**Kick-off: mini digital metal-gear servo**

A radio-control brand wants a mini digital metal-gear servo to sell under its own name, made under contract. Its customers fit it in model cars and aircraft in place of worn or weaker servos, so it must drop into existing trays and linkages. Plan on 50,000 a year.

**Ratings at 6 V:** 0.54 N m stalled, 0.18 N m steady (a link load of 2.3 kg at the supplied horn), 0.12 s for 60 degrees. The supply is a 4.8 to 6 V receiver battery. Pulses of 0.5 to 2.5 ms, 50 to 333 a second, command 90 degrees each way.

**Fixed interfaces**
- Tray window 33 x 17.3 mm; four screws on 39 x 8.8 mm, with the usual rubber grommets for 4.6 mm holes in a 2 mm plate.
- Output axis on the long centre line, 8.2 mm from the middle of the screw pattern.
- Output spline with 25 teeth, 5.9 mm outside, since owners swap horns. Clevis pins are 1.5 mm.
- Plug with three sockets at 2.54 mm for 0.64 mm square pins, plus in the middle.

**Limits**
- From the underside of the mounting ears: 26 mm down, 18 mm up, horn and its screw included. Length over the ears 50 mm; horn within a 28 mm circle.
- 40 g with horn.
- Free play at the horn no more than 2 degrees.

**Use and abuse**
- Dry weather, dust, air up to 40 °C.
- Owners turn the horn by hand; that must not upset the position sensing.
- A jammed linkage must not burn the servo out.
- A 30 N tug on the lead must not reach the solder.
- The gears most likely to strip in a crash must be replaceable with a screwdriver, without soldering.

The maker is a general small-actuator shop with machining, gear cutting, moulding, presswork, heat treatment, finishing and electronics lines, and suppliers for castings, sintered and powder parts, springs, motors, bearings and fasteners.

The designer's answer:

**Getting 0.54 N m out of a 33 x 17.3 window**

The window decides most of this. With 1.0 mm walls and half a degree of mould draft, a case 32.4 x 16.6 at its upper seam grows to 32.7 x 16.9 at its lower one, and the room inside is about 30.4 x 14.6.

A common motor that stands in that width is a flat can, 15.5 across, 12 over its flats and 15 long. In its usual winding it runs at 15,000 rpm and stalls at 0.0043 N m and 1.3 A. Sixty degrees in 0.12 s is 500 degrees a second, or 83 rpm, so I need about 180 to 1. Torque agrees: 0.0043 x 179 x 0.7 = 0.54 N m, with 0.7 for four meshes, bridge and lead. Laid down, the motor would take 15 of can and 2.6 of shaft, more length than the 15.5 it needs upright, and would cost a right-angle mesh. So it stands upright.

The 83 rpm is only the free speed, though. From rest the usual winding would take about 0.15 s, 0.03 of it lost in getting up to speed, and a lower gear ratio would lose the 0.54 N m. So I order the can with two thirds of the turns, in thicker wire: 22,500 rpm, or 753 degrees a second at the horn, stalling at 0.0065 N m and 2.9 A. To spare the upper bearing, the controller holds it to the same 0.0043 N m, which now takes 1.95 A. At that torque the horn gains its first 251 degrees a second in 251 x 0.03 / 502 = 0.015 s, over 1.9 degrees. The other 58.1 degrees take (58.1 + 502 x 0.03) / 753 = 0.097 s, so 0.112 s in all.

Three gear stages would need 5.6 to 1 each. Even at module 0.3, a 56-tooth wheel is 16.8 on its pitch circle, wider than the room. Four stages fit: 10/35, 10/40 and 10/40 at module 0.3, then 10/32 at module 0.4, 179 to 1.

Laid in line, the centre distances add up to 30.15 mm before any wheel has room at the ends. I fold the train instead. The first and third clusters share a main pin at x = -0.2, the second runs on an idler pin at x = -7.7, and the output stays at 8.2 as required. The idler pin then lands 0.75 mm from the motor's axis, right above its pinion. It can't reach the deck, so a moulded hood bridges the pinion and carries the pin.

**What the teeth and the shaft see**

At stall the last mesh carries 0.54 / 0.0064 = 84 N. On a face 2.5 wide, with a form factor of about 0.28, the root stress is 84 / (2.5 x 0.4 x 0.28) = 300 MPa. That leaves brass no margin, and I estimate the flank pressure at about 1,560 MPa. So the last meshes run hardened steel on hardened steel, 42CrMo4.

Each cluster's pinion stands close against its wheel, with no room for a hob to run out. Pressing a separate wheel on would, in the first two, load a rim only 0.47 thick between root and bore. Metal injection moulding makes wheel and pinion in one piece, and 50,000 a year pays for the tools. The bores are reamed to 1.52 and run greased on hardened 1.5 pins.

The motor pinion sees only 0.0043 / 0.0015 = 2.9 N. It is phosphor bronze, turned, reamed and hobbed, and pressed on the motor's shaft.

The horn's link holes sit on a 15.5 circle, so a stalled link pulls 0.54 / 0.00775 = 70 N, some 6 mm above the middle of the upper bearing. The bearings are 13.15 apart. Link and tooth forces together put up to 172 N on the upper one, or up to 50 N on the lower when they oppose each other. A plain bush at 172 N with friction of 0.15 would eat 172 x 0.15 x 3 = 77 N mm, a seventh of the stall torque. I use ball bearings: an MR106 above, whose static rating of about 200 N leaves little in hand and must be confirmed with the supplier, and a shielded 683 below.

The 5.9 spline passes through the upper bearing's 6 mm bore, so wheel, shaft, spline and stop fin can be one moulded steel piece, tapped, hardened and ground on its two seats.

**Three shells, each with a reason**

Gears and pins go in from above; motor, sensor and board from below. The deck between them belongs to a middle case, closed by a top case and a bottom cover. All three are moulded in PA6-GF30. A die-cast case would shed heat better, but its seats need machining, and the upper bearing presses on its seat with only 172 / (9.95 x 2.5) = 7 MPa.

The ears are part of the top case, which also holds the upper bearing, so most of the link's pull goes to the tray without crossing a seam. A sideways pull of 70 N acts 11.9 above the ears' mid-height and loads each hole with 70 x 11.9 / 8.8 / 2 = 47 N. At the ear's root that is 47 x 3.3 / (8.3 x 2² / 6) = 28 MPa.

The seats for bearings, pins and motor have their own tolerance bands, because general moulding tolerances would leave them loose and open up the meshes. At its upper limit a pin's seat is still 0.03 loose.

**Knowing the angle, and surviving hands**

A hollow potentiometer sits under the lower bearing, turned by a flat on the shaft's tail. A magnet and a field sensor would not wear, but the motor's magnets are about 7 mm from the shaft. The track covers 220 degrees. A fin on the output gear meets two lugs at about 96 degrees each way, outside the working 90 and inside the track's 110, so a hand on the horn can't push the wiper off.

One two-sided board under the potentiometer carries controller, bridge and regulator. At standstill the controller gives the motor no more than two thirds of the 6 V, and more only as the horn speeds up, which holds the horn to 0.54 N m. The bridge, made for 5 A, and the lead's 26 AWG cores bear the 1.95 A. When the motor stays stalled, the controller cuts the current back further; left at 4 V, a stall is 4 x 1.95 = 7.8 W in the can.

The flat lead leaves low at the output's end through a rubber grommet held across the lower seam. Behind it, two jaws 0.9 apart squeeze the 1.2 cores as the case screws close. Two short wires run from the motor, and no wire turns with the output.

The horn is 6061-T6, turned, drilled, broached and anodised, held by an M3 screw.

**Building it and opening it again**

The pinion is pressed on with the motor's rear boss backed. The motor goes up into the middle case, its pinion passing through the 4.02 pilot hole, and two M1.6 screws draw it to the deck. Then come lower bearing, pins, clusters from the lowest up, and output gear. The top case, with its bearing pressed in, slides over shaft and pins. The unit is turned over for potentiometer, soldered lead, board and cover, then four 1.7 x 22 screws. A cut corner of the board leaves the potentiometer's screw in reach.

For new gears the owner removes the horn and the four screws, holds the cover on by hand, since the same screws keep it, and lifts off the top case. The shaft slips out of both bearings, and a ramp on its flat turns the potentiometer's rotor into line on the way back.

**Check against the brief**

- Stall torque 0.54 N m: the sum above just reaches it at the controller's limit, with an assumed 0.7 for the losses. The winding could give 0.0065 x 179 x 0.7 = 0.81 N m, so the limit can be raised if the losses are greater; to be tested. Steady 0.18 N m is a third of the 0.54, and 2.3 kg at 7.75 mm is 0.175 N m: met in torque, its heat to be tested.
- 0.12 s for 60 degrees: 0.112 s from rest by the sum above, which leans on my estimate of 0.03 s lost at the start; to be timed from rest.
- Travel, pulses and supply voltage: designed for; to be tested. A heavy arm with little friction may hunt by about a degree; that stays open until the controller's position loop is damped for it.
- Free play: tooth thinning gives 0.48 degrees at the horn. With the bores I expect 0.8. With every tolerance at its limit, the teeth give 0.5, the bores 0.5, pins loose in their seats 0.4 and the gears' centres 1.0: about 2.4, which misses the 2 allowed. The pin seats' bands and the position zones must be tightened before release. Both sums hold only while the horn's screw keeps the spline's own 0.7 of play still: to be tested.
- Window: the case passes with 0.3 to spare in length. The lead's boot must go under the edge first with the case tipped; to be tried in a real tray.
- Screw pattern 39 x 8.8, grommet holes 4.6 in 2 mm, output position 8.2, spline 25 teeth on 5.9, clevis holes (1.6 for 1.5 pins) and plug at 2.54 with plus in the middle: met.
- 23.0 down (limit 26), 15.5 up to the screw's head (18), 44.6 over the ears (50), horn 25 (28): met.
- Mass about 35 g against 40, an estimate: to be weighed.
- Dust: the upper bearing is open and only a lip with 0.1 of gap covers it; to be tested. Nothing here is waterproof.
- 40 °C: with the rated load swung continually the winding may reach 130 °C, or more where its higher speed is used, so the motor is ordered with class F wire, good for 155 °C; to be tested.
- Turning by hand: the stops stand inside the track; how hard a twist their lugs bear is to be tested. Jammed link: how soon and how far the current is cut back must be worked out from the winding's heating, then tested. 30 N tug: to be tested.
- Gear change: met for the four steel gears. The bronze pinion stays with the motor, which is soldered.
- 50,000 a year: the processes suit it.

Three things to watch. The turret's wall beside the main pin's tip is only about 0.6 thick, so its filling must be settled with the toolmaker before the mould is cut. The pins must be ordered at 13.5 and 9.5, since a roller more than 0.2 longer would hold the case open. The cluster bores are reamed before hardening, so they are gauged afterwards, with pins of 1.515 and 1.535.

design.py (build123d, millimetres) builds the pieces and their assembly, and ends with product, the parts list, where each made piece names the folder of its shop programs. Its other words: bodies: what moves as one, the first standing still; joins: how the copies of a body hold; joints: a tree, each at 0 in the pose drawn; couples: gears, screws, belts and cables; cables: drawn only; order: each copy with the way it comes from, and how far; show: about six seconds of the product at work; stands: false if it is held, hung or bolted down; mounted: what a wall, door or bench holds; yearly: how many are made in a year; spec: the ratings, loads, sizes and flows of such a product; drives: what moves each axis; tools: tool points with their payload; tolerances: datums, sizes and fits that matter, by piece. Part 1 of 2:

FILE: design.py
"""Mini digital metal-gear servo with an aluminium disc horn: 6 V, 0.54 N m, 0.12 s for 60 degrees."""
import math

from build123d import *


# ---- Case. Its three pieces share one origin, in the middle of the underside.
CASE_L, CASE_W, CORNER_R = 32.4, 16.6, 1.0
WALL, RIB, DRAFT, FLOOR_R = 1.0, 0.8, 0.5, 0.25
LOW_SEAM = 3.6
HIGH_SEAM = 18.4
SHOULDER_Z, ROOF_Z, TURRET_Z = 27.6, 30.2, 32.2
EDGE_R, INSIDE_R = 0.5, 0.4
FIT, LEAD_IN, BREAK = 0.05, 0.3, 0.1
LIP_PLAY, BEAD_PITCH, BEAD_CRUSH = 0.15, 16.0, 0.03  # the lips clear the walls, and six beads centre the top case
FLARE = (HIGH_SEAM - LOW_SEAM) * math.tan(math.radians(DRAFT))
FOOT_L, FOOT_W = CASE_L + 2 * FLARE, CASE_W + 2 * FLARE
CROWN_FOOT, CROWN_TOP = (-15.4, 16.0, 15.6), (-14.4, 15.9, 15.3)  # from x, to x, width
CROWN_ROOM = (-13.6, 15.1, 13.8)
COLLAR_D, COLLAR_BORE, COLLAR_H, SHAFT_HOLE = 11.3, 10.3, 0.2, 6.2
LABEL_X, LABEL_L, LABEL_W, LABEL_DEEP = -8.4, 10.4, 13.4, 0.1
GROOVE_X, GROOVE_W, GROOVE_L, GROOVE_BRIDGE = -2.0, 0.5, 4.7, 1.0
GROOVE_DEEP = 0.4
TURRET_R, NOSE_X = 7.1, 5.5  # under the horn: its nose covers the main pin and ends short of the groove
RAMP_L, RAMP_H = 2.2, 1.0
PIP_D, PIP_H = 3.6, 1.3
NOTCH_W, NOTCH_H, NOTCH_DEEP = 2.2, 0.8, 0.5
DECK_T, LIP_H = 1.2, 1.2
DECK_UNDER = HIGH_SEAM - DECK_T

# ---- Ears: the mini servo footprint, for rubber grommets with eyelets
EARS_L, EAR_Z, EAR_T = 44.6, 23.0, 2.0
EAR_PITCH_X, EAR_PITCH_Y, EAR_HOLE, EAR_SLOT = 39.0, 8.8, 4.6, 2.0
EAR_RIB_END, EAR_RIB_H = 20.5, 0.9
EAR_RIB_W = RIB

# ---- Screws
SCREW_X, SCREW_Y = 14.2, 6.4
SCREWS = [(sx * SCREW_X, sy * SCREW_Y) for sx in (-1, 1) for sy in (-1, 1)]
TAP_D, TAP_HEAD_D, TAP_HEAD_H = 1.7, 3.2, 1.4
CASE_SCREW_L, POT_SCREW_L = 22.0, 6.0
POST_R, SCREW_HOLE, PILOT_D, PILOT_DEEP = 1.7, 1.85, 1.35, 6.0
SPOT_D, SPOT_DEEP, SPOT_GAP = 3.4, 1.5, 2.2
HORN_SCREW_D, HORN_SCREW_L, HORN_HEAD_D, HORN_HEAD_H = 3.0, 6.0, 5.5, 1.7
MOTOR_SCREW_D, MOTOR_SCREW_L, MOTOR_HEAD_D, MOTOR_HEAD_H, MOTOR_SCREW_HOLE = 1.6, 3.0, 2.8, 0.8, 1.8

# ---- Gear train, 179 to 1, from the motor on: module, teeth of the pinion, teeth of the wheel
STAGES = [(0.3, 10, 35), (0.3, 10, 40), (0.3, 10, 40), (0.4, 10, 32)]
PRESSURE_ANGLE, SHIFT, ROOT_FILLET = 20, 0.35, 0.3  # in modules: pinions are shifted out, wheels in
PINION_THINNING, WHEEL_THINNING = 0.01, [0.05, 0.05, 0.04, 0.02]  # for backlash, stage by stage: under 1 degree at the horn
CENTRES = [module * (pinion + wheel) / 2 for module, pinion, wheel in STAGES]
OUTPUT_X = 8.2
MAIN_PIN_X = OUTPUT_X - CENTRES[3]
IDLER_PIN_X = MAIN_PIN_X - CENTRES[2]
MOTOR_X = MAIN_PIN_X - CENTRES[0]
# Cluster gears, each wheel and pinion in one piece of hardened steel: heights of the wheel's underside, of the thrust face
# in its recess and of the top; the wheel's width
CLUSTERS = {1: (18.7, 20.8, 24.1, 1.0), 2: (22.7, 23.2, 26.0, 1.0), 3: (24.1, 24.1, 28.8, 1.5)}
THRUST, END_FLOAT, RECESS_D, CLUSTER_WEB = 0.2, 0.2, 3.8, 0.8
PIN_D, CLUSTER_BORE, PIN_BOSS_D = 1.5, 1.52, 3.3  # the bores are reamed
PIN_SEAT_D, PIN_GUIDE_D = PIN_D - 0.015, PIN_D - 0.01  # the pins are pressed into the middle case, and the top case is a push fit
MAIN_PIN_Z, MAIN_PIN_L, IDLER_PIN_Z, IDLER_PIN_L = 17.8, 13.5, 20.7, 9.5
MOTOR_PINION_L, MOTOR_PINION_BORE = 1.4, 1.48  # reamed H7 and pressed on the motor's h6 shaft, in bronze that does not crack under it
HOOD_R, HOOD_FACE, HOOD_CEILING, HOOD_TOP, HOOD_DRAFT = 3.0, 1.1, 20.1, 21.2, 3

# ---- Output gear and its bearings
WHEEL_Z, WHEEL_W = 26.0, 2.5
UPPER_BEARING, UPPER_BEARING_Z = (6.0, 10.0, 2.5), 28.8  # MR106, covered by the top case: bore, outside, width
LOWER_BEARING = (3.0, 7.0, 3.0)  # 683ZZ, shielded
LOWER_BEARING_Z, ABUTMENT_Z = HIGH_SEAM - LOWER_BEARING[2], UPPER_BEARING_Z - 0.15
UPPER_RING_D, LOWER_RING_D, RELIEF_D = 7.2, 4.3, 8.4
UPPER_SEAT_D, LOWER_SEAT_D = UPPER_BEARING[1] - 0.05, LOWER_BEARING[1] - 0.04  # both outer rings are pressed into the nylon
SEAT_D, JOURNAL_D = UPPER_BEARING[0] - 0.005, LOWER_BEARING[0] - 0.005  # g5: the shaft lifts out of both when gears are changed
COLUMN_D, ABUTMENT_D, TAIL_Z, FLAT_Z, CENTRE_D = 4.0, 7.0, 11.7, 15.2, 0.8
FIN_R, FIN_T = 5.6, 1.6
STOP_ANGLE, STOP_FROM, STOP_TO, STOP_T, STOP_H = 96, 3.9, 7.0, 2.2, 1.8
SPLINE_TEETH, SPLINE_D, SPLINE_ROOT, SPLINE_L = 25, 5.9, 5.3, 3.8  # 25T servo spline
THREAD_DEEP, TAP_DRILL, TAP_DRILL_DEEP = 6.0, 2.5, 7.0
TRAVEL = 90

# ---- Held closer than the general tolerance: bands under and over the drawn size, and the zones of the gears' axes
UPPER_SEAT_BAND, LOWER_SEAT_BAND = [-0.045, 0.05], [-0.045, 0.04]
PIN_SEAT_BAND, MOTOR_PILOT_BAND, SEAT_ZONE = [-0.02, 0.045], [-0.02, 0.05], 0.11
CLUSTER_BORE_BAND, CLUSTER_BORE_ZONE = [-0.005, 0.015], 0.05

# ---- Horn
HORN_D, HORN_T, HORN_TOP, HORN_EDGE = 25.0, 1.8, 36.8, 0.3
HORN_CIRCLE, HORN_HOLE, HORN_HOLES = 15.5, 1.6, 4
MARK_R, MARK_D, MARK_DEEP = 10.7, 1.5, 0.2
HORN_ANGLE = 180 / SPLINE_TEETH
HUB_D, HORN_H, HORN_WEB, HORN_BORE = 9.0, 4.3, 1.0, 3.2
SPLINE_PLAY, CHIP_ROOM_D, CHIP_ROOM_W = 0.05, 6.2, 0.5
SHAFT_TOP = HORN_TOP - HORN_WEB

# ---- Motor: the section of a 030 can, in a short length for servos
MOTOR_D, MOTOR_FLATS, MOTOR_L, MOTOR_CAP = 15.5, 12.0, 15.0, 2.0
MOTOR_BOSS_D, MOTOR_BOSS_H, MOTOR_SHAFT_D, MOTOR_SHAFT_L = 4.0, 1.0, 1.5, 2.6
MOTOR_PILOT_D, MOTOR_SCREW_Y, MOTOR_THREAD_DEEP = MOTOR_BOSS_D + 0.02, 4.5, 2.5
TAB_Y, TAB_W, TAB_T, TAB_L = 4.5, 1.2, 0.3, 0.9
MOTOR_RIB_PITCH = 6.0
MOTOR_REAR = DECK_UNDER - MOTOR_L
MOTOR_SCREWS = [(MOTOR_X, y) for y in (-MOTOR_SCREW_Y, MOTOR_SCREW_Y)]

# ---- Potentiometer
POT_Z, POT_D, POT_H, POT_ROTOR_D, POT_BORE, POT_FLAT = 13.9, 9.6, 3.5, 4.4, 3.0, 1.0
TAIL_FLAT = POT_FLAT + 0.03  # the acetal rotor grips the shaft's flat without play
FLAT_RAMP_L, FLAT_RAMP_H = 1.0, 0.25  # the ramp turns the rotor into line
POT_SPIGOT_D, POT_SPIGOT_H, POT_SEAT_D = 5.6, 0.6, 9.0
POT_EAR_R, POT_EAR_ANGLE, POT_EAR_T = 7.0, 130, 1.5
POT_LEG_X, POT_LEG_PITCH, POT_LEG_D, POT_LEG_L = -4.0, 2.0, 0.6, 3.8
POT_EAR = (POT_EAR_R * math.cos(math.radians(POT_EAR_ANGLE)), POT_EAR_R * math.sin(math.radians(POT_EAR_ANGLE)))
POT_SCREW = (OUTPUT_X + POT_EAR[0], POT_EAR[1])

# ---- Board
BOARD_Z, BOARD_T, BOARD_PLAN, BOARD_NOTCH_R = 7.4, 0.8, (1.1, 12.2, 14.4), 1.9
PAD_HOLE, LEDGE_X, LEDGE_REACH, PROP_L, PROP_GAP = 0.8, 10.5, 6.5, 1.6, 0.1
PAD_X, PAD_PITCH = 9.4, 1.8
LEAD_PADS = [(PAD_X, k * PAD_PITCH) for k in (-1, 0, 1)]  # ground, plus, pulse
MOTOR_PADS = [(PAD_X, k * PAD_PITCH) for k in (-2, 2)]
POT_PADS = [(OUTPUT_X + POT_LEG_X, k * POT_LEG_PITCH) for k in (-1, 0, 1)]
PARTITION_X = MOTOR_X + MOTOR_D / 2 + FIT + WALL / 2

# ---- Lead
LEAD_Z, WIRE_D, MOTOR_WIRE_D = 3.0, 1.2, 0.7
BOOT_L, BOOT_ROOT, BOOT_TIP = 5.9, (6.2, 3.8), (6.2, 3.0)
NECK, NECK_R, NIP, GRIP = (5.2, 2.8), 0.6, 0.2, 0.2  # the case nips the neck, and the slot grips the lead
LEAD_SLOT = (3 * WIRE_D - GRIP, WIRE_D - GRIP)
JAW_X, JAW_T, JAW_W, JAW_GAP = 13.8, 1.1, 4.4, WIRE_D - 0.3  # the case screws clamp the lead between two jaws
LEAD_WAY = [((29, -1, 2.5), 0), ((40, -4, 2.5), 0), ((51, -7, 4), 10), ((63, -10, 6), 25), ((72, -12.5, 6.5), 40),  # place, twist
            ((82, -15.5, 4), 50), ((90, -17.5, 2), 45), ((100, -20, 1.5), 25), ((114, -25, 1.3), 0)]
PLUG_L, PLUG_W, PLUG_T, PLUG_PITCH, PLUG_KEY, PLUG_ENTRY = 14.0, 7.9, 2.6, 2.54, 0.7, 2.0  # JR servo plug
PLUG_AT, PLUG_ANGLE = (122, -11, PLUG_T / 2), 90

NEAR = 0.004
UP = (Align.CENTER, Align.CENTER, Align.MIN)
DOWN = (Align.CENTER, Align.CENTER, Align.MAX)


def above(z):
    """A sketch plane at height z that extrudes upward."""
    return Plane.XY.offset(z)


def below(z):
    """A sketch plane at height z that extrudes downward; its y runs the other way."""
    return Plane((0, 0, z), x_dir=(1, 0, 0), z_dir=(0, 0, -1))


def drafted(plan, height, floor_r=FLOOR_R):
    """A room: the plan drawn out along its normal, narrowing by the mould's draft, and rounded at its floor."""
    with BuildPart() as prism:
        extrude(plan, height)
        draft(prism.faces().filter_by(Axis.Z, reverse=True), Plane(plan.faces()[0]), DRAFT)
        if floor_r:
            fillet(prism.edges().group_by(Axis.Z)[-1], floor_r)
    return prism.part


def room_plan(plane, x0, x1, width, post_r=POST_R, corner_r=INSIDE_R):
    """The inside of the case in plan: a rectangle less the four screw posts."""
    with BuildSketch(plane) as plan:
        with Locations(((x0 + x1) / 2, 0)):
            Rectangle(x1 - x0, width)
        with Locations([(x + math.copysign(post_r, x), y + math.copysign(post_r, y)) for x, y in SCREWS]):
            RectangleRounded(4 * post_r, 4 * post_r, post_r, mode=Mode.SUBTRACT)
        if corner_r:
            fillet([v for v in plan.vertices() if min(abs(v.X - x0), abs(v.X - x1), width / 2 - abs(v.Y)) < NEAR], corner_r)
    return plan.sketch


def inside(plane, length, width, wall=WALL, **corners):
    """The room behind the walls of a case of this length and width."""
    return room_plan(plane, wall - length / 2, length / 2 - wall, width - 2 * wall, **corners)


def tip_d(module, teeth, shift):
    return module * (teeth + 2 + 2 * shift)


def root_d(module, teeth, shift):
    return tip_d(module, teeth, shift) - 4.5 * module


def gap_first(teeth):
    """The turn that brings a tooth gap on to -x."""
    return 180 + 180 / teeth


def gear_plan(plane, module, teeth, shift, thinning):
    """An involute spur gear with rounded roots, and a tooth on +x."""
    angle = math.radians(PRESSURE_ANGLE)
    pitch_r, tip_r, root_r = module * teeth / 2, tip_d(module, teeth, shift) / 2, root_d(module, teeth, shift) / 2
    base_r, round_r = pitch_r * math.cos(angle), ROOT_FILLET * module
    thick = module * (math.pi / 2 + 2 * shift * math.tan(angle)) - thinning
    round_turn = math.asin(round_r / (root_r + round_r))
    foot_r = (root_r + round_r) * math.cos(round_turn)

    def flank(r, side, beyond=0):
        roll = math.acos(min(1, base_r / r))
        half = thick / (2 * pitch_r) + math.tan(angle) - angle - math.tan(roll) + roll + beyond
        return r * math.cos(half), side * r * math.sin(half)

    with BuildLine() as tooth:
        for side in (-1, 1):
            ThreePointArc([flank(r, side) for r in (base_r, (base_r + tip_r) / 2, tip_r)])
            foot = Line(flank(base_r, side), flank(foot_r, side))
            TangentArc(foot @ 1, flank(root_r, side, round_turn), tangent=foot % 1)
        ThreePointArc(flank(tip_r, -1), (tip_r, 0), flank(tip_r, 1))
        RadiusArc(flank(root_r, 1, round_turn), Vector(flank(root_r, -1, round_turn)).rotate(Axis.Z, 360 / teeth), -root_r)
    with BuildSketch(plane) as plan:
        make_face([edge.rotate(Axis.Z, 360 * k / teeth) for k in range(teeth) for edge in tooth.edges()])
    return plan.sketch


def spline_points(play=0.0, turn=0.0):
    """The corners of the 25T servo spline, with a tooth at the angle turn."""
    tip, root = (SPLINE_D + play) / 2, (SPLINE_ROOT + play) / 2
    corners = [(r, math.radians(turn + (k + share) * 360 / SPLINE_TEETH))
               for k in range(SPLINE_TEETH) for r, share in ((root, -0.4), (tip, -0.1), (tip, 0.1), (root, 0.4))]
    return [(r * math.cos(a), r * math.sin(a)) for r, a in corners]


def rims(part, radius, *heights):
    """The round edges of one radius at these heights."""
    return [e for e in part.edges().filter_by(GeomType.CIRCLE)
            if abs(e.radius - radius) < NEAR and any(abs(e.arc_center.Z - z) < NEAR for z in heights)]


def lead_window():
    """The opening in the end wall that nips the grommet's neck."""
    with BuildSketch(Plane.YZ.offset(FOOT_L / 2)) as window:
        with Locations((0, LEAD_Z)):
            RectangleRounded(NECK[0] - NIP, NECK[1] - NIP, NECK_R)
    return window.sketch


def make_top_case():
    ceiling, step = ROOF_Z - WALL, SHOULDER_Z - WALL
    seat_top = UPPER_BEARING_Z + UPPER_BEARING[2]
    idler_thrust, main_thrust = (CLUSTERS[n][2] + END_FLOAT for n in (2, 3))
    groove_pitch, crown_side = GROOVE_L + GROOVE_BRIDGE, CROWN_FOOT[2] / 2
    with BuildPart() as case:
        # Crown, with its sloping end
        for z, (x0, x1, width) in ((SHOULDER_Z - EDGE_R, CROWN_FOOT), (ROOF_Z, CROWN_TOP)):
            with BuildSketch(above(z)):
                with Locations(((x0 + x1) / 2, 0)):
                    RectangleRounded(x1 - x0, width, CORNER_R)
        loft(ruled=True)
        fillet(case.edges().group_by(Axis.Z)[-1], EDGE_R)
        extrude(case.faces().sort_by(Axis.Z)[0], RAMP_H)
        # Label field
        with Locations((LABEL_X, 0, ROOF_Z)):
            Box(LABEL_L, LABEL_W, LABEL_DEEP, align=DOWN, mode=Mode.SUBTRACT)
        # Groove, straight across the crown on one level: two slots and two flared ends, with three bridges between them
        with BuildSketch(above(ROOF_Z)) as groove:
            with Locations([(GROOVE_X, k * groove_pitch + GROOVE_BRIDGE / 2) for k in range(2)]):
                Rectangle(GROOVE_W, GROOVE_L, align=(Align.CENTER, Align.MIN))
            with Locations((GROOVE_X, crown_side)):
                Rectangle(GROOVE_L, WALL, align=(Align.CENTER, Align.MIN))
            fillet([v for v in groove.vertices() if abs(v.Y - crown_side) < NEAR and abs(v.X - GROOVE_X) < GROOVE_W], CORNER_R)
            mirror(about=Plane.XZ)
        extrude(amount=-GROOVE_DEEP, mode=Mode.SUBTRACT)
        # Shell, drafted both ways from the underside of the ears; its shoulder falls away at the output's end
        with BuildPart(mode=Mode.PRIVATE) as shell:
            with BuildSketch(above(EAR_Z)):
                RectangleRounded(CASE_L, CASE_W, CORNER_R)
            extrude(amount=SHOULDER_Z - EAR_Z, taper=DRAFT)
            fillet(shell.edges().group_by(Axis.Z)[-1], LEAD_IN)
            split(bisect_by=Plane((CASE_L / 2 - RAMP_L, 0, SHOULDER_Z), z_dir=(RAMP_H, 0, RAMP_L)), keep=Keep.BOTTOM)
        add(shell.part)
        with BuildSketch(below(EAR_Z)):
            RectangleRounded(CASE_L, CASE_W, CORNER_R)
        extrude(amount=EAR_Z - HIGH_SEAM, taper=DRAFT)
        # Ears with their open holes, and a rib on each
        with BuildSketch(above(EAR_Z)):
            RectangleRounded(EARS_L, CASE_W, CORNER_R)
        extrude(amount=EAR_T, taper=DRAFT)
        with BuildSketch(above(EAR_Z)):
            with GridLocations(EAR_PITCH_X, EAR_PITCH_Y, 2, 2):
                Circle(EAR_HOLE / 2)
            with GridLocations(EARS_L, EAR_PITCH_Y, 2, 2):
                Rectangle(EAR_HOLE, EAR_SLOT)
        extrude(amount=EAR_T, mode=Mode.SUBTRACT)
        with BuildSketch(Plane.XZ):
            with Locations((0, EAR_Z + EAR_T)):
                Trapezoid(2 * EAR_RIB_END, EAR_RIB_H, 45, align=(Align.CENTER, Align.MIN))
        extrude(amount=EAR_RIB_W / 2, both=True)
        # Turret with its collar, and the pip over the idler pin
        with BuildSketch(above(ROOF_Z)):
            with Locations(((NOSE_X + OUTPUT_X) / 2, 0)):
                SlotCenterToCenter(OUTPUT_X - NOSE_X, 2 * TURRET_R)
        extrude(amount=TURRET_Z - ROOF_Z, taper=4 * DRAFT)
        fillet(case.edges().group_by(Axis.Z)[-1], EDGE_R)
        with BuildSketch(above(TURRET_Z)):
            with Locations((OUTPUT_X, 0)):
                Circle(COLLAR_D / 2)
                Circle(COLLAR_BORE / 2, mode=Mode.SUBTRACT)
        extrude(amount=COLLAR_H)
        with Locations((IDLER_PIN_X, 0, ROOF_Z - LABEL_DEEP)):
            Cylinder(PIP_D / 2, PIP_H + LABEL_DEEP, align=UP)
        fillet(rims(case, PIP_D / 2, ROOF_Z + PIP_H), EDGE_R)
        # Gear room, and two pockets that core the turret out
        add(drafted(inside(above(HIGH_SEAM), CASE_L, CASE_W), step - HIGH_SEAM), mode=Mode.SUBTRACT)
        crown_room = room_plan(above(step - INSIDE_R), *CROWN_ROOM, POST_R + 2 * FIT, corner_r=0)
        add(drafted(crown_room, ceiling - step + INSIDE_R, floor_r=0), mode=Mode.SUBTRACT)
        with BuildSketch(above(ceiling), mode=Mode.PRIVATE) as pockets:
            with Locations((NOSE_X, 0)):
                Circle(TURRET_R - WALL)
            with Locations((OUTPUT_X, 0)):
                Circle(UPPER_SEAT_D / 2 + WALL, mode=Mode.SUBTRACT)
            Rectangle(CASE_L, PIN_BOSS_D, mode=Mode.SUBTRACT)
            fillet(pockets.vertices(), EDGE_R)
        add([drafted(pocket, TURRET_Z - WALL - ceiling) for pocket in pockets.sketch.faces()], mode=Mode.SUBTRACT)
        # A band under the groove keeps the roof's thickness
        with Locations((GROOVE_X, 0, ceiling)):
            Box(GROOVE_W + 2 * RIB, CROWN_ROOM[2], GROOVE_DEEP + RIB - WALL, align=DOWN)
        # Seats of the gear pins
        for x, face, end in ((IDLER_PIN_X, idler_thrust, IDLER_PIN_Z + IDLER_PIN_L), (MAIN_PIN_X, main_thrust, MAIN_PIN_Z + MAIN_PIN_L)):
            with BuildSketch(below(ceiling)):
                with Locations((x, 0)):
                    Circle(PIN_BOSS_D / 2 - FIT)
            extrude(amount=ceiling - face, taper=2 * DRAFT)
            with Locations((x, 0, face)):
                Cylinder(PIN_GUIDE_D / 2, end + END_FLOAT - face, align=UP, mode=Mode.SUBTRACT)
        chamfer(rims(case, PIN_GUIDE_D / 2, idler_thrust, main_thrust), 2 * BREAK)
        # Seat of the upper bearing, under a lip that covers the balls and clears the inner ring
        with Locations((OUTPUT_X, 0, UPPER_BEARING_Z)):
            Cylinder(UPPER_SEAT_D / 2 + RIB, ceiling - UPPER_BEARING_Z, align=UP)
            Cylinder(UPPER_SEAT_D / 2, seat_top - UPPER_BEARING_Z, align=UP, mode=Mode.SUBTRACT)
            Cylinder(RELIEF_D / 2, seat_top + BREAK - UPPER_BEARING_Z, align=UP, mode=Mode.SUBTRACT)
            Cylinder(SHAFT_HOLE / 2, TURRET_Z - UPPER_BEARING_Z, align=UP, mode=Mode.SUBTRACT)
        chamfer(rims(case, UPPER_SEAT_D / 2, UPPER_BEARING_Z), 2 * BREAK)
        # Pilot holes of the case screws
        with Locations([(x, y, HIGH_SEAM) for x, y in SCREWS]):
            Cylinder(PILOT_D / 2, PILOT_DEEP, align=UP, mode=Mode.SUBTRACT)
        chamfer(rims(case, PILOT_D / 2, HIGH_SEAM), 2 * BREAK)
    return case.part


def make_middle_case():
    board_top, hood_seat, main_seat = BOARD_Z + BOARD_T, CLUSTERS[2][1], CLUSTERS[1][1]
    rib_end, rib_face, in_wall = LOW_SEAM + LIP_H + LEAD_IN, MOTOR_FLATS / 2 + FIT, CASE_W / 2 - WALL / 2
    bead_in, jaw_z = WALL + RIB / 2 - BEAD_CRUSH, LEAD_Z + JAW_GAP / 2
    with BuildPart() as case:
        with BuildSketch(above(LOW_SEAM)):
            RectangleRounded(FOOT_L, FOOT_W, CORNER_R + FLARE)
        extrude(amount=HIGH_SEAM - LOW_SEAM, taper=DRAFT)
        add(drafted(inside(above(LOW_SEAM), FOOT_L, FOOT_W), DECK_UNDER - LOW_SEAM), mode=Mode.SUBTRACT)
        # Lip for the top case with its centring beads, and the two stops of the output's fin
        extrude(inside(above(HIGH_SEAM), CASE_L, CASE_W, WALL + LIP_PLAY, post_r=POST_R + LIP_PLAY), LIP_H)
        chamfer(case.edges().group_by(Axis.Z)[-1], LEAD_IN)
        extrude(inside(above(HIGH_SEAM), CASE_L, CASE_W, WALL + LIP_PLAY + RIB, post_r=POST_R + LIP_PLAY + RIB, corner_r=0), LIP_H, mode=Mode.SUBTRACT)
        with BuildPart() as beads:
            with BuildSketch(above(HIGH_SEAM)):
                with GridLocations(BEAD_PITCH, CASE_W - 2 * bead_in, 2, 2):
                    Circle(RIB / 2)
                with GridLocations(CASE_L - 2 * bead_in, 0, 2, 1):
                    Circle(RIB / 2)
            extrude(amount=LIP_H - LEAD_IN)
            chamfer(beads.edges().group_by(Axis.Z)[-1], LEAD_IN)
        with BuildSketch(above(HIGH_SEAM)):
            with Locations(Location((OUTPUT_X, 0), STOP_ANGLE)):
                with Locations((STOP_FROM, FIN_T / 2)):
                    Rectangle(STOP_TO - STOP_FROM, STOP_T, align=Align.MIN)
            mirror(about=Plane.XZ)
        extrude(amount=STOP_H)
        # Hood over the motor's pinion, and the bosses of both gear pins
        with BuildSketch(above(HIGH_SEAM)):
            with Locations((MOTOR_X, 0)):
                Circle(HOOD_R)
            with Locations((MOTOR_X + HOOD_FACE, 0)):
                Rectangle(HOOD_R, 2 * HOOD_R, align=(Align.MIN, Align.CENTER), mode=Mode.SUBTRACT)
        extrude(amount=HOOD_TOP - HIGH_SEAM, taper=HOOD_DRAFT)
        for x, foot, face, floor in ((IDLER_PIN_X, HOOD_TOP, hood_seat, IDLER_PIN_Z), (MAIN_PIN_X, HIGH_SEAM, main_seat, MAIN_PIN_Z)):
            with Locations((x, 0, face)):
                Cylinder(PIN_BOSS_D / 2, face - foot, align=DOWN)
                Cylinder(PIN_SEAT_D / 2, face - floor, align=DOWN, mode=Mode.SUBTRACT)
        chamfer(rims(case, PIN_SEAT_D / 2, hood_seat, main_seat), BREAK)
        # The motor's pilot and screw holes, and ribs that guide it in by its flats
        with Locations((MOTOR_X, 0, DECK_UNDER)):
            Cylinder(MOTOR_PILOT_D / 2, HOOD_CEILING - DECK_UNDER, align=UP, mode=Mode.SUBTRACT)
        chamfer(rims(case, MOTOR_PILOT_D / 2, DECK_UNDER), 2 * BREAK)
        with Locations([(x, y, DECK_UNDER) for x, y in MOTOR_SCREWS]):
            Cylinder(MOTOR_SCREW_HOLE / 2, DECK_T, align=UP, mode=Mode.SUBTRACT)
        with BuildSketch(below(DECK_UNDER)):
            with Locations((MOTOR_X, 0)):
                with GridLocations(MOTOR_RIB_PITCH, rib_face + in_wall, 2, 2):
                    Rectangle(WALL, in_wall - rib_face)
        extrude(amount=DECK_UNDER - rib_end, taper=DRAFT)
        rib_noses = [e for e in case.edges().filter_by(Axis.X) if abs(e.center().Z - rib_end) < NEAR and abs(e.center().Y) < rib_face + LEAD_IN]
        chamfer(rib_noses, 2 * LEAD_IN)
        # Partition and two ledges, on whose ends the board lies
        with BuildSketch(below(DECK_UNDER)):
            with Locations((PARTITION_X, 0)):
                Rectangle(WALL, 2 * in_wall)
            with Locations((LEDGE_X, 0)):
                with GridLocations(0, LEDGE_REACH + in_wall, 1, 2):
                    Rectangle(WALL, in_wall - LEDGE_REACH)
        extrude(amount=DECK_UNDER - board_top, taper=DRAFT)
        # Upper jaw of the lead's clamp, tied to the end wall above the grommet
        with BuildSketch(below(DECK_UNDER)):
            with Locations((JAW_X, 0)):
                Rectangle(JAW_T, JAW_W)
        extrude(amount=DECK_UNDER - jaw_z, taper=DRAFT)
        chamfer(case.edges().group_by(Axis.Z)[0].filter_by(Axis.Y), 2 * BREAK)
        with BuildSketch(below(DECK_UNDER)):
            with Locations((JAW_X, 0)):
                Rectangle((CASE_L - WALL) / 2 - JAW_X, JAW_T, align=(Align.MIN, Align.CENTER))
        extrude(amount=DECK_UNDER - LEAD_Z - BOOT_ROOT[1] / 2 - LEAD_IN, taper=DRAFT)
        # Boss for the lower bearing, with the potentiometer's seat and screw under it
        with BuildSketch(above(POT_Z)):
            with Locations((OUTPUT_X, 0)):
                Circle(POT_SEAT_D / 2)
                Rectangle(JAW_X - OUTPUT_X, JAW_T, align=(Align.MIN, Align.CENTER))
            SlotCenterPoint(((OUTPUT_X + POT_SCREW[0]) / 2, POT_SCREW[1] / 2), POT_SCREW, 2 * POST_R)
            with Locations((PARTITION_X, POT_SCREW[1] - POST_R)):
                Rectangle(POT_SCREW[0] + POST_R + BREAK - PARTITION_X, in_wall - POT_SCREW[1] + POST_R, align=Align.MIN)
        extrude(amount=DECK_UNDER - POT_Z)
        with Locations((OUTPUT_X, 0, HIGH_SEAM)):
            Cylinder(LOWER_SEAT_D / 2, HIGH_SEAM - LOWER_BEARING_Z, align=DOWN, mode=Mode.SUBTRACT)
            Cylinder((POT_SPIGOT_D + FIT) / 2, HIGH_SEAM - POT_Z, align=DOWN, mode=Mode.SUBTRACT)
        with Locations((*POT_SCREW, POT_Z)):
            Cylinder(PILOT_D / 2, HIGH_SEAM - POT_Z, align=UP, mode=Mode.SUBTRACT)
        chamfer(rims(case, LOWER_SEAT_D / 2, HIGH_SEAM) + rims(case, (POT_SPIGOT_D + FIT) / 2, POT_Z), LEAD_IN)
        chamfer(rims(case, PILOT_D / 2, POT_Z), 2 * BREAK)
        # Screw holes, the lead's window and the notch for a blade
        with Locations([(x, y, LOW_SEAM) for x, y in SCREWS]):
            Cylinder(SCREW_HOLE / 2, HIGH_SEAM - LOW_SEAM, align=UP, mode=Mode.SUBTRACT)
        extrude(lead_window(), 2 * WALL, both=True, mode=Mode.SUBTRACT)
        with Locations((-FOOT_L / 2, 0, LOW_SEAM)):
            Box(2 * NOTCH_DEEP, NOTCH_W, NOTCH_H, align=UP, mode=Mode.SUBTRACT)
    return case.part


def make_bottom_cover():
    pad_top, lip_top, jaw_z = SPOT_DEEP + RIB, LOW_SEAM + LIP_H, LEAD_Z - JAW_GAP / 2
    lip_face, lip_l = FOOT_W / 2 - WALL - LIP_PLAY, 2 * (SCREW_X - POST_R - LIP_PLAY)
    with BuildPart() as cover:
        with BuildSketch(below(LOW_SEAM)):
            RectangleRounded(FOOT_L, FOOT_W, CORNER_R + FLARE)
        extrude(amount=LOW_SEAM, taper=DRAFT)
        fillet(cover.edges().group_by(Axis.Z)[0], LEAD_IN)
        # Room, stepped over the screws' recesses and relieved for the motor's end
        extrude(inside(above(pad_top), FOOT_L, FOOT_W), LOW_SEAM - pad_top, mode=Mode.SUBTRACT)
        extrude(inside(above(WALL), FOOT_L, FOOT_W, post_r=SPOT_D / 2 + RIB), pad_top - WALL, mode=Mode.SUBTRACT)
        fillet(cover.edges().filter_by_position(Axis.Z, WALL - NEAR, WALL + NEAR), FLOOR_R)
        with BuildSketch(above(MOTOR_REAR - LEAD_IN)):
            with Locations((MOTOR_X, 0)):
                Circle(MOTOR_D / 2 + BREAK)
                Rectangle(2 * MOTOR_D, MOTOR_FLATS + 2 * BREAK, mode=Mode.INTERSECT)
        extrude(amount=pad_top - MOTOR_REAR + LEAD_IN, mode=Mode.SUBTRACT)
        # Lips that locate it in the middle case
        with BuildSketch(above(WALL)):
            with GridLocations(0, 2 * lip_face - RIB, 1, 2):
                RectangleRounded(lip_l, RIB, INSIDE_R - FIT)
        extrude(amount=lip_top - WALL)
        chamfer(cover.edges().group_by(Axis.Z)[-1], 2 * BREAK)
        with BuildSketch(above(WALL)):
            with GridLocations(0, 2 * lip_face, 1, 2):
                Rectangle(2 * SCREW_X, 2 * RIB)
        extrude(amount=LOW_SEAM - WALL)
        # Three props under the board, opposite the ledges and the partition
        with BuildSketch(above(WALL)):
            with Locations((LEDGE_X, 0)):
                with GridLocations(0, 2 * (lip_face - BREAK) - WALL, 1, 2):
                    Rectangle(PROP_L, WALL)
            with Locations((PARTITION_X + LEAD_IN, 0)):
                Rectangle(WALL, 2 * PROP_L)
        extrude(amount=BOARD_Z - PROP_GAP - WALL, taper=DRAFT)
        # Lower jaw of the lead's clamp
        with Locations((JAW_X, 0, WALL)):
            Box(WALL, JAW_W, jaw_z - WALL, align=UP)
        chamfer(cover.edges().filter_by(Axis.Y).filter_by_position(Axis.Z, jaw_z - NEAR, jaw_z + NEAR), 2 * BREAK)
        # Recesses for the screws' heads, open to the long sides
        with BuildSketch():
            with Locations(SCREWS):
                Circle(SPOT_D / 2)
            with GridLocations(2 * SCREW_X, FOOT_W, 2, 2):
                Rectangle(SPOT_GAP, SPOT_D)
        extrude(amount=SPOT_DEEP, mode=Mode.SUBTRACT)
        with Locations(SCREWS):
            Cylinder(SCREW_HOLE / 2, LOW_SEAM, align=UP, mode=Mode.SUBTRACT)
        extrude(lead_window(), 2 * WALL, both=True, mode=Mode.SUBTRACT)
    return cover.part


def make_motor_pinion():
    module, teeth, _ = STAGES[0]
    with BuildPart() as pinion:
        extrude(gear_plan(Plane.XY, module, teeth, SHIFT, PINION_THINNING), MOTOR_PINION_L)
        Hole(MOTOR_PINION_BORE / 2)
        chamfer(rims(pinion, MOTOR_PINION_BORE / 2, MOTOR_PINION_L), BREAK)
    return pinion.part


def cluster(n, bore=CLUSTER_BORE):
    """Cluster gear n; z = 0 is the wheel's underside. The pin's boss reaches into the recess, and a collar on top takes the thrust."""
    (wheel_module, _, wheel_teeth), (module, teeth, _) = STAGES[n - 1], STAGES[n]
    under, face, top, width = CLUSTERS[n]
    recess, length, wheel_plane = face - under, top - under, Plane.XY.rotated((0, 0, gap_first(wheel_teeth)))
    with BuildPart() as gear:
        extrude(gear_plan(wheel_plane, wheel_module, wheel_teeth, -SHIFT, WHEEL_THINNING[n - 1]), width)
        extrude(gear_plan(above(width), module, teeth, SHIFT, PINION_THINNING), length - THRUST - width)
        Cylinder(root_d(module, teeth, SHIFT) / 2 - FIT, length, align=UP)
        if recess > width:
            Cylinder(RECESS_D / 2 + CLUSTER_WEB, recess + CLUSTER_WEB, align=UP)
        if recess:
            Cylinder(RECESS_D / 2, recess, align=UP, mode=Mode.SUBTRACT)
        Hole(bore / 2)
        chamfer(rims(gear, bore / 2, recess), BREAK + (CLUSTER_BORE - bore) / 2)
    return gear.part


def make_first_cluster():
    return cluster(1)


def make_second_cluster():
    return cluster(2)


def make_third_cluster():
    return cluster(3)


def flat_relief():
    """What the flat and its ramp take off the output gear's tail, seen from the side."""
    tail, end = TAIL_Z - WHEEL_Z, FLAT_Z - WHEEL_Z
    with BuildSketch(Plane.XZ) as relief:
        Polygon((TAIL_FLAT - FLAT_RAMP_H, tail), (JOURNAL_D, tail), (JOURNAL_D, end), (TAIL_FLAT, end), (TAIL_FLAT, tail + FLAT_RAMP_L), align=None)
    return relief.sketch


def make_output_gear():
    """Wheel, splined shaft and stop fin in one; z = 0 is the wheel's underside."""
    module, _, teeth = STAGES[3]
    top, tail, abutment, shoulder = (z - WHEEL_Z for z in (SHAFT_TOP, TAIL_Z, ABUTMENT_Z, HIGH_SEAM))
    seat_r, journal_r = SEAT_D / 2, JOURNAL_D / 2
    with BuildPart() as gear:
        # Spline, its end chamfered
        with BuildSketch(above(top - SPLINE_L)):
            Polygon(*spline_points(), align=None)
        extrude(amount=SPLINE_L)
        with Locations((0, 0, top)):
            Cone(SPLINE_ROOT / 2 + BREAK + SPLINE_L, SPLINE_ROOT / 2 + BREAK, SPLINE_L, align=DOWN, mode=Mode.INTERSECT)
        # Upper seat, abutment and wheel
        Cylinder(seat_r, top - SPLINE_L, align=UP)
        Cylinder(ABUTMENT_D / 2, abutment, align=UP)
        extrude(gear_plan(Plane.XY, module, teeth, -SHIFT, WHEEL_THINNING[3]), WHEEL_W)
        # Column, and the fin that meets the stops
        with BuildSketch(below(0)):
            Circle(COLUMN_D / 2)
        extrude(amount=-shoulder, taper=DRAFT)
        with BuildSketch(below(0)):
            Rectangle(FIN_R, FIN_T, align=(Align.MIN, Align.CENTER))
        extrude(amount=-shoulder - THRUST, taper=DRAFT)
        # Lower journal, with the flat that turns the potentiometer and a centre for grinding
        with Locations((0, 0, shoulder)):
            Cylinder(journal_r, shoulder - tail, align=DOWN)
        chamfer(rims(gear, journal_r, tail), LEAD_IN)
        extrude(flat_relief(), journal_r, both=True, mode=Mode.SUBTRACT)
        with Locations((0, 0, tail)):
            Cone(CENTRE_D / 2, BREAK, (CENTRE_D / 2 - BREAK) / math.tan(math.radians(30)), align=UP, mode=Mode.SUBTRACT)
        # M3 for the horn screw
        with Locations((0, 0, top)):
            Cylinder(HORN_SCREW_D / 2, THREAD_DEEP, align=DOWN, mode=Mode.SUBTRACT)
            Cylinder(TAP_DRILL / 2, TAP_DRILL_DEEP, align=DOWN, mode=Mode.SUBTRACT)
        chamfer(rims(gear, HORN_SCREW_D / 2, top), 2 * BREAK)
    return gear.part


def make_horn():
    """z = 0 is the top face."""
    socket_r = (SPLINE_ROOT + SPLINE_PLAY) / 2
    with BuildPart() as horn:
        Cylinder(HORN_D / 2, HORN_T, align=DOWN)
        Cylinder(HUB_D / 2, HORN_H, align=DOWN)
        chamfer(rims(horn, HORN_D / 2, 0, -HORN_T) + rims(horn, HUB_D / 2, -HORN_H), HORN_EDGE)
        fillet(rims(horn, HUB_D / 2, -HORN_T), INSIDE_R)
        Hole(HORN_BORE / 2)
        with PolarLocations(HORN_CIRCLE / 2, HORN_HOLES):
            Hole(HORN_HOLE / 2)
        with Locations((MARK_R, 0)):
            Hole(MARK_D / 2, MARK_DEEP)
        # Socket for the 25T servo spline, with a lead-in and room for the broach's chips
        with BuildSketch(above(-HORN_H)):
            Polygon(*spline_points(SPLINE_PLAY, HORN_ANGLE), align=None)
        extrude(amount=HORN_H - HORN_WEB, mode=Mode.SUBTRACT)
        with Locations((0, 0, -HORN_WEB)):
            Cylinder(CHIP_ROOM_D / 2, CHIP_ROOM_W, align=DOWN, mode=Mode.SUBTRACT)
        with Locations((0, 0, -HORN_H)):
            Cone(CHIP_ROOM_D / 2, socket_r - BREAK, CHIP_ROOM_D / 2 - socket_r + BREAK, align=UP, mode=Mode.SUBTRACT)
    return horn.part


def make_grommet():
    """The lead runs along x; x = 0 is the outside of the case's wall."""
    with BuildPart() as grommet:
        for x, size in ((0, BOOT_ROOT), (BOOT_L, BOOT_TIP)):
            with BuildSketch(Plane.YZ.offset(x)):
                SlotOverall(*size)
        loft(ruled=True)
        fillet(grommet.edges().group_by(Axis.X)[-1], INSIDE_R)
        # Neck and inner flange
        with BuildSketch(Plane.YZ):
            RectangleRounded(*NECK, NECK_R)
        extrude(amount=-WALL - FIT)
        with BuildSketch(Plane.YZ.offset(-WALL - FIT)):
            SlotOverall(*BOOT_ROOT)
        extrude(amount=-RIB)
        with BuildSketch(Plane.YZ):
            SlotOverall(*LEAD_SLOT)
        extrude(amount=BOOT_L, both=True, mode=Mode.SUBTRACT)
    return grommet.part


def make_board():
    """One corner is cut away, so that a driver reaches the potentiometer's screw."""
    x0, x1, width = BOARD_PLAN
    with BuildPart() as board:
        with BuildSketch():
            with Locations(((x0 + x1) / 2, 0)):
                Rectangle(x1 - x0, width)
            with Locations((POT_SCREW[0] - BOARD_NOTCH_R, POT_SCREW[1] + BOARD_NOTCH_R)):
                RectangleRounded(4 * BOARD_NOTCH_R, 4 * BOARD_NOTCH_R, BOARD_NOTCH_R, mode=Mode.SUBTRACT)
        extrude(amount=BOARD_T)
        with Locations(LEAD_PADS + MOTOR_PADS + POT_PADS):
            Hole(PAD_HOLE / 2)
    return board.part


# ---- Bought parts

def make_motor():
    """z = 0 is the can's front face."""
    with BuildPart() as motor:
        Cylinder(MOTOR_D / 2, MOTOR_L, align=DOWN)
        fillet(rims(motor, MOTOR_D / 2, 0), EDGE_R)
        Box(MOTOR_D, MOTOR_FLATS, MOTOR_L, align=DOWN, mode=Mode.INTERSECT)
        Cylinder(MOTOR_BOSS_D / 2, MOTOR_BOSS_H, align=UP)
        with Locations((0, 0, -MOTOR_L)):
            Cylinder(MOTOR_BOSS_D / 2, RIB, align=DOWN)
        with Locations((0, TAB_Y, -MOTOR_L), (0, -TAB_Y, -MOTOR_L)):
            Box(TAB_W, TAB_T, TAB_L, align=DOWN)
        with GridLocations(0, 2 * MOTOR_SCREW_Y, 1, 2):
            Hole(MOTOR_SCREW_D / 2, MOTOR_THREAD_DEEP)
        with Locations((0, 0, MOTOR_CAP - MOTOR_L)):
            Cylinder((MOTOR_SHAFT_D + FIT) / 2, MOTOR_L, align=UP, mode=Mode.SUBTRACT)
    return motor.part


def make_motor_shaft():
    with BuildPart() as shaft:
        with Locations((0, 0, MOTOR_SHAFT_L)):
            Cylinder(MOTOR_SHAFT_D / 2, MOTOR_SHAFT_L + MOTOR_L - MOTOR_CAP, align=DOWN)
        chamfer(rims(shaft, MOTOR_SHAFT_D / 2, MOTOR_SHAFT_L), BREAK)
    return shaft.part


def make_potentiometer():
    """z = 0 is the face that seats in the case."""
    with BuildPart() as pot:
        Cylinder(POT_D / 2, POT_H, align=DOWN)
        Cylinder(POT_SPIGOT_D / 2, POT_SPIGOT_H, align=UP)
        with BuildSketch():
            SlotCenterPoint((POT_EAR[0] / 2, POT_EAR[1] / 2), POT_EAR, TAP_HEAD_D)
        extrude(amount=-POT_EAR_T)
        with Locations(POT_EAR):
            Hole(SCREW_HOLE / 2)
        with Locations([(x - OUTPUT_X, y, -POT_H) for x, y in POT_PADS]):
            Cylinder(POT_LEG_D / 2, POT_LEG_L, align=DOWN)
        with Locations((0, 0, EDGE_R - POT_H)):
            Cylinder((POT_ROTOR_D + FIT) / 2, 2 * POT_H, align=UP, mode=Mode.SUBTRACT)
    return pot.part


def make_potentiometer_rotor():
    with BuildPart() as rotor:
        with BuildSketch(above(POT_SPIGOT_H)):
            Circle(POT_BORE / 2)
            split(bisect_by=Plane.YZ.offset(POT_FLAT), keep=Keep.BOTTOM)
        socket = extrude(amount=EDGE_R - POT_H - POT_SPIGOT_H, mode=Mode.PRIVATE)
        with Locations((0, 0, POT_SPIGOT_H)):
            Cylinder(POT_ROTOR_D / 2, POT_H + POT_SPIGOT_H - EDGE_R, align=DOWN)
        add(socket, mode=Mode.SUBTRACT)
        chamfer(rotor.faces().sort_by(Axis.Z)[-1].inner_wires()[0].edges(), LEAD_IN)
    return rotor.part


def inner_ring(bearing, ring_d):
    bore, _, width = bearing
    with BuildPart() as ring:
        Cylinder(ring_d / 2, width, align=UP)
        Hole(bore / 2)
        chamfer(rims(ring, bore / 2, 0, width), BREAK)
    return ring.part


def outer_ring(bearing, ring_d):
    """The outer ring, with the balls and their cage as a narrower band inside it"""
    _, outside, width = bearing
    with BuildPart() as ring:
        Cylinder(outside / 2, width, align=UP)
        chamfer(rims(ring, outside / 2, 0, width), BREAK)
        Hole(ring_d / 2 + FIT)
        with Locations((0, 0, 0), (0, 0, width)):
            Cylinder((ring_d + outside) / 4, 2 * LEAD_IN, mode=Mode.SUBTRACT)
    return ring.part


def gear_pin(length):
    with BuildPart() as pin:
        Cylinder(PIN_D / 2, length, align=UP)
        chamfer(pin.edges().filter_by(GeomType.CIRCLE), BREAK)
    return pin.part


def pan_screw(d, length, head_d, head_h, point_d, point_l):
    """A pan head screw with a cross recess; z = 0 is the face under the head."""
    with BuildPart() as screw:
        Cylinder(head_d / 2, head_h, align=UP)
        fillet(rims(screw, head_d / 2, head_h), head_h / 2)
        Cylinder(d / 2, length - point_l, align=DOWN)
        with Locations((0, 0, -length)):
            Cone(point_d / 2, d / 2, point_l, align=UP)
        for plane in (Plane.XZ, Plane.YZ):
            with BuildSketch(plane):
                with Locations((0, head_h)):
                    Trapezoid(head_d / 2, 0.7 * head_h, 60, rotation=180, align=(Align.CENTER, Align.MIN))
            extrude(amount=d / 10, both=True, mode=Mode.SUBTRACT)
    return screw.part


def tapping_screw(length):
    return pan_screw(TAP_D, length, TAP_HEAD_D, TAP_HEAD_H, 0.2 * TAP_D, 0.8 * TAP_D)


def make_horn_screw():
    return pan_screw(HORN_SCREW_D, HORN_SCREW_L, HORN_HEAD_D, HORN_HEAD_H, 0.8 * HORN_SCREW_D, LEAD_IN)


def make_motor_screw():
    return pan_screw(MOTOR_SCREW_D, MOTOR_SCREW_L, MOTOR_HEAD_D, MOTOR_HEAD_H, 0.8 * MOTOR_SCREW_D, 2 * BREAK)


def make_plug():
    """Three sockets at 2.54 for square pins of 0.64; the wires enter at x = 0."""
    with BuildPart() as plug:
        Box(PLUG_L, PLUG_W, PLUG_T, align=(Align.MIN, Align.CENTER, Align.CENTER))
        chamfer(plug.edges().filter_by(Axis.X).group_by(Axis.Z)[-1], PLUG_KEY)
        for x, size, deep in ((0, WIRE_D + LEAD_IN, PLUG_ENTRY), (PLUG_L, WALL, PLUG_L / 2)):
            with Locations([(x, k * PLUG_PITCH, 0) for k in (-1, 0, 1)]):
                Box(2 * deep, size, size, mode=Mode.SUBTRACT)
    return plug.part

def lead_core(k, colour):
    """Core k (-1, 0, 1) of the flat lead, from its pad through the clamp and the grommet to its socket in the plug."""
    y, mouth = k * WIRE_D, Vector(FOOT_L / 2 + BOOT_L, 0, LEAD_Z)
    heading, across = (Vector(way).rotate(Axis.Z, PLUG_ANGLE) for way in ((1, 0, 0), (0, 1, 0)))
    fork, socket = Vector(PLUG_AT) - heading * PLUG_L / 2, Vector(PLUG_AT) + across * k * PLUG_PITCH
    points = [((*LEAD_PADS[k + 1], BOARD_Z), (0, 0, -1)), ((JAW_X - JAW_T / 2, y, LEAD_Z), (1, 0, 0)), ((mouth.X, y, LEAD_Z), (1, 0, 0))]
    places = [mouth, *(Vector(at) for at, _ in LEAD_WAY), fork]
    for before, (at, twist), after in zip(places, LEAD_WAY, places[2:]):
        along = (after - before).normalized()
        side = Vector(0, 0, 1).cross(along).normalized().rotate(Axis((0, 0, 0), along), -twist)
        points.append((Vector(at) + side * y, along))
    points += [(fork + across * y, heading), (socket, heading), (socket + heading * PLUG_ENTRY, heading)]
    return {"d": WIRE_D, "finish": colour, "through": [["case", list(at), list(to)] for at, to in points]}


def motor_wire(k, colour):
    """From the motor's tab k, along the floor and up to its pad."""
    (x, y), tab_y, z, bend = MOTOR_PADS[k], (-TAB_Y, TAB_Y)[k], MOTOR_REAR - TAB_L + MOTOR_WIRE_D / 2, 5 * MOTOR_WIRE_D
    points = [((MOTOR_X + TAB_W / 2, tab_y, z), (1, 0, 0)), ((x - bend, y, z), (1, 0, 0)), ((x, y, z + bend), (0, 0, 1)), ((x, y, BOARD_Z), (0, 0, 1))]
    return {"d": MOTOR_WIRE_D, "finish": colour, "through": [["case", list(at), list(to)] for at, to in points]}


if __name__ == "__main__":
    case_screw, motor_screw = tapping_screw(CASE_SCREW_L), make_motor_screw()
    assembly = Compound(children=[
        Location((0, 0, 0)) * make_middle_case(),  # Middle case-1
        Location((0, 0, 0)) * make_top_case(),  # Top case-1
        Location((0, 0, 0)) * make_bottom_cover(),  # Bottom cover-1
        *[Location((x, y, SPOT_DEEP), (180, 0, 0)) * case_screw for x, y in SCREWS],  # Case screw
        Location((MOTOR_X, 0, DECK_UNDER)) * make_motor(),  # Motor-1
        Location((MOTOR_X, 0, DECK_UNDER)) * make_motor_shaft(),  # Motor shaft-1
        *[Location((x, y, HIGH_SEAM)) * motor_screw for x, y in MOTOR_SCREWS],  # Motor screw
        Location((MOTOR_X, 0, DECK_UNDER + MOTOR_SHAFT_L), (180, 0, 0)) * make_motor_pinion(),  # Motor pinion-1
        Location((MAIN_PIN_X, 0, MAIN_PIN_Z)) * gear_pin(MAIN_PIN_L),  # Main pin-1
        Location((IDLER_PIN_X, 0, IDLER_PIN_Z)) * gear_pin(IDLER_PIN_L),  # Idler pin-1
        Location((MAIN_PIN_X, 0, CLUSTERS[1][0])) * make_first_cluster(),  # First cluster-1
        Location((IDLER_PIN_X, 0, CLUSTERS[2][0])) * make_second_cluster(),  # Second cluster-1
        Location((MAIN_PIN_X, 0, CLUSTERS[3][0]), (0, 0, gap_first(STAGES[3][1]))) * make_third_cluster(),  # Third cluster-1
        Location((OUTPUT_X, 0, WHEEL_Z)) * make_output_gear(),  # Output gear-1
        Location((OUTPUT_X, 0, UPPER_BEARING_Z)) * inner_ring(UPPER_BEARING, UPPER_RING_D),  # Upper bearing inner ring-1
        Location((OUTPUT_X, 0, UPPER_BEARING_Z)) * outer_ring(UPPER_BEARING, UPPER_RING_D),  # Upper bearing outer ring-1
        Location((OUTPUT_X, 0, LOWER_BEARING_Z)) * inner_ring(LOWER_BEARING, LOWER_RING_D),  # Lower bearing inner ring-1
        Location((OUTPUT_X, 0, LOWER_BEARING_Z)) * outer_ring(LOWER_BEARING, LOWER_RING_D),  # Lower bearing outer ring-1
        Location((OUTPUT_X, 0, POT_Z)) * make_potentiometer(),  # Potentiometer-1
        Location((OUTPUT_X, 0, POT_Z)) * make_potentiometer_rotor(),  # Potentiometer rotor-1
        Location((*POT_SCREW, POT_Z - POT_EAR_T), (180, 0, 0)) * tapping_screw(POT_SCREW_L),  # Potentiometer screw-1
        Location((0, 0, BOARD_Z)) * make_board(),  # Board-1
        Location((FOOT_L / 2, 0, LEAD_Z)) * make_grommet(),  # Grommet-1
        Location(PLUG_AT, (0, 0, PLUG_ANGLE)) * make_plug(),  # Plug-1
        Location((OUTPUT_X, 0, HORN_TOP), (0, 0, HORN_ANGLE)) * make_horn(),  # Horn-1
        Location((OUTPUT_X, 0, HORN_TOP), (0, 0, 50)) * make_horn_screw(),  # Horn screw-1
    ])

CASE = {"material": "PA6-GF30", "finish": "#1c1819 plastic"}
BRONZE = {"material": "phosphor bronze", "finish": "bronze"}
STEEL = {"material": "alloy steel 42CrMo4", "finish": "steel"}
MOTOR = "brushed DC motor, flat can 15.5 x 12 x 15, 6 V, 22500 rpm, stall 0.0065 N m at 2.9 A, class F wire, 2 x M1.6 in its face"
POT = "servo potentiometer 5k linear, 9.6 mm, hollow D rotor 3 x 2.5, 220 deg"
MR106, ZZ683 = "miniature ball bearing MR106, 6 x 10 x 2.5", "miniature ball bearing 683ZZ, shielded, 3 x 7 x 3"
FROM_ABOVE, FROM_BELOW = [0, 0, 1], [0, 0, -1]
STALL = 0.54
LINK_HOLE = list(Vector(OUTPUT_X, 0, HORN_TOP) + Vector(HORN_CIRCLE / 2, 0, 0).rotate(Axis.Z, HORN_ANGLE))


def spindle(name, x):
    return {"name": name, "type": "hinge", "on": "case", "moves": name, "at": [x, 0, HIGH_SEAM], "axis": [0, 0, 1]}


def mesh(stage, follows, drive, pinion, wheel):
    return {"follows": follows, "drive": drive, "ratio": -STAGES[stage][2] / STAGES[stage][1], "between": [pinion, wheel]}


def held(x, z, diameter, band, **zone):
    return {"at": [x, 0, z], "d": diameter, "size": band, **zone}


product = {
    "name": "Mini digital metal-gear servo",
    "yearly": 50000,
    "pieces": {
        "Top case": {"folder": "top_case", **CASE},
        "Middle case": {"folder": "middle_case", **CASE},
        "Bottom cover": {"folder": "bottom_cover", **CASE},
        "Motor pinion": {"folder": "motor_pinion", **BRONZE},
        "First cluster": {"folder": "first_cluster", **STEEL},
        "Second cluster": {"folder": "second_cluster", **STEEL},
        "Third cluster": {"folder": "third_cluster", **STEEL},
        "Output gear": {"folder": "output_gear", **STEEL},
        "Horn": {"folder": "horn", "material": "aluminium 6061-T6", "finish": "#22d0f5 anodised aluminium"},
        "Grommet": {"folder": "grommet", "material": "rubber NBR", "finish": "black rubber"},
        "Board": {"folder": "board", "material": "FR4", "finish": "green plastic"},
        "Motor": {"bought": MOTOR, "material": "steel", "finish": "zinc steel", "grams": 9.5,
                  "threads": [{"male": False, "d": MOTOR_SCREW_D, "pitch": 0.35, "from": [0, y, 0], "to": [0, y, -MOTOR_THREAD_DEEP]} for _, y in MOTOR_SCREWS]},
        "Motor shaft": {"bought": MOTOR, "material": "steel", "finish": "steel", "grams": 0.2},
        "Potentiometer": {"bought": POT, "material": "PBT", "finish": "dark green plastic", "grams": 0.7},
        "Potentiometer rotor": {"bought": POT, "material": "POM", "finish": "white plastic", "grams": 0.05},
        "Upper bearing inner ring": {"bought": MR106, "material": "steel", "finish": "steel", "grams": 0.2},
        "Upper bearing outer ring": {"bought": MR106, "material": "steel", "finish": "steel", "grams": 0.4},
        "Lower bearing inner ring": {"bought": ZZ683, "material": "steel", "finish": "steel", "grams": 0.15},
        "Lower bearing outer ring": {"bought": ZZ683, "material": "steel", "finish": "steel", "grams": 0.3},
        "Main pin": {"bought": "needle roller 1.5 x 13.5, hardened steel, ground", "material": "steel", "finish": "steel", "grams": 0.19},
        "Idler pin": {"bought": "needle roller 1.5 x 9.5, hardened steel, ground", "material": "steel", "finish": "steel", "grams": 0.13},
        "Motor screw": {"bought": "precision pan head screw M1.6x3, head 2.8, cross recess, with locking patch", "material": "steel", "finish": "nickel", "grams": 0.07,
                        "threads": [{"male": True, "d": MOTOR_SCREW_D, "pitch": 0.35, "from": [0, 0, 0], "to": [0, 0, -MOTOR_SCREW_L]}]},
        "Case screw": {"bought": "TAPPING 1.7x22", "finish": "nickel"},
        "Potentiometer screw": {"bought": "TAPPING 1.7x6"},
        "Horn screw": {"bought": "low pan head screw M3x6, cross recess, with locking patch", "material": "steel", "finish": "nickel", "grams": 0.6,
                       "threads": [{"male": True, "d": HORN_SCREW_D, "pitch": 0.5, "from": [0, 0, 0], "to": [0, 0, -HORN_SCREW_L]}]},
        "Plug": {"bought": "servo connector, JR type, 3 way, 2.54 mm, keyed", "material": "PBT", "finish": "black plastic", "grams": 0.5},
    },
    "bodies": {
        "case": ["Middle case-1"],
        "output": ["Output gear-1", "Upper bearing inner ring-1", "Lower bearing inner ring-1", "Potentiometer rotor-1", "Horn-1", "Horn screw-1"],
        "third gear": ["Third cluster-1"],
        "second gear": ["Second cluster-1"],
        "first gear": ["First cluster-1"],
        "rotor": ["Motor shaft-1", "Motor pinion-1"],
    },
    "joins": [
        ["Motor pinion-1", "Motor shaft-1", "press"],
        ["Main pin-1", "Middle case-1", "press"],
        ["Idler pin-1", "Middle case-1", "press"],
        ["Lower bearing outer ring-1", "Middle case-1", "press"],
        ["Upper bearing outer ring-1", "Top case-1", "press"],
        ["Potentiometer-1", "Board-1", "solder"],
    ],
    # The seats' core pins are corrected on the first shots, and the clusters' bores are gauged after hardening.
    "tolerances": {
        "Middle case": {"features": [held(OUTPUT_X, HIGH_SEAM - WALL, LOWER_SEAT_D, LOWER_SEAT_BAND),
                                     held(MAIN_PIN_X, MAIN_PIN_Z + WALL, PIN_SEAT_D, PIN_SEAT_BAND, position=SEAT_ZONE),
                                     held(IDLER_PIN_X, IDLER_PIN_Z + WALL, PIN_SEAT_D, PIN_SEAT_BAND, position=SEAT_ZONE),
                                     held(MOTOR_X, DECK_UNDER + DECK_T / 2, MOTOR_PILOT_D, MOTOR_PILOT_BAND, position=SEAT_ZONE)]},
        "Top case": {"features": [held(OUTPUT_X, ROOF_Z, UPPER_SEAT_D, UPPER_SEAT_BAND),
                                  *[held(x, ROOF_Z - WALL / 2, PIN_GUIDE_D, PIN_SEAT_BAND, position=SEAT_ZONE) for x in (MAIN_PIN_X, IDLER_PIN_X)]]},
        **{f"{name} cluster": {"features": [held(0, CLUSTERS[n][2] - CLUSTERS[n][0] - WALL, CLUSTER_BORE, CLUSTER_BORE_BAND, position=CLUSTER_BORE_ZONE)]}
           for n, name in enumerate(("First", "Second", "Third"), 1)},
    },
    "joints": [
        # The range is the controller's. The fin meets its stops 6 degrees further, inside the potentiometer's track.
        {**spindle("output", OUTPUT_X), "range": [-TRAVEL, TRAVEL]},
        spindle("third gear", MAIN_PIN_X),
        spindle("second gear", IDLER_PIN_X),
        spindle("first gear", MAIN_PIN_X),
        spindle("rotor", MOTOR_X),
    ],
    # Teeth and pins run in grease, which is not drawn
    "couples": [
        mesh(3, "third gear", "output", "Third cluster-1", "Output gear-1"),
        mesh(2, "second gear", "third gear", "Second cluster-1", "Third cluster-1"),
        mesh(1, "first gear", "second gear", "First cluster-1", "Second cluster-1"),
        mesh(0, "rotor", "first gear", "Motor pinion-1", "First cluster-1"),
    ],
    # Stalled: 0.0043 N m, where the controller holds the motor, x 179 x 0.7 for four meshes, bridge and lead. Free: 22500 rpm / 179.
    "drives": [{"joint": "output", "by": ["Motor-1", "Motor shaft-1"], "rated": 0.18, "peak": STALL, "speed": 750}],
    # The payload is the pull at a horn hole that gives the rated torque.
    "tools": [{"on": "Horn-1", "payload_kg": 2.3, "at": LINK_HOLE}],
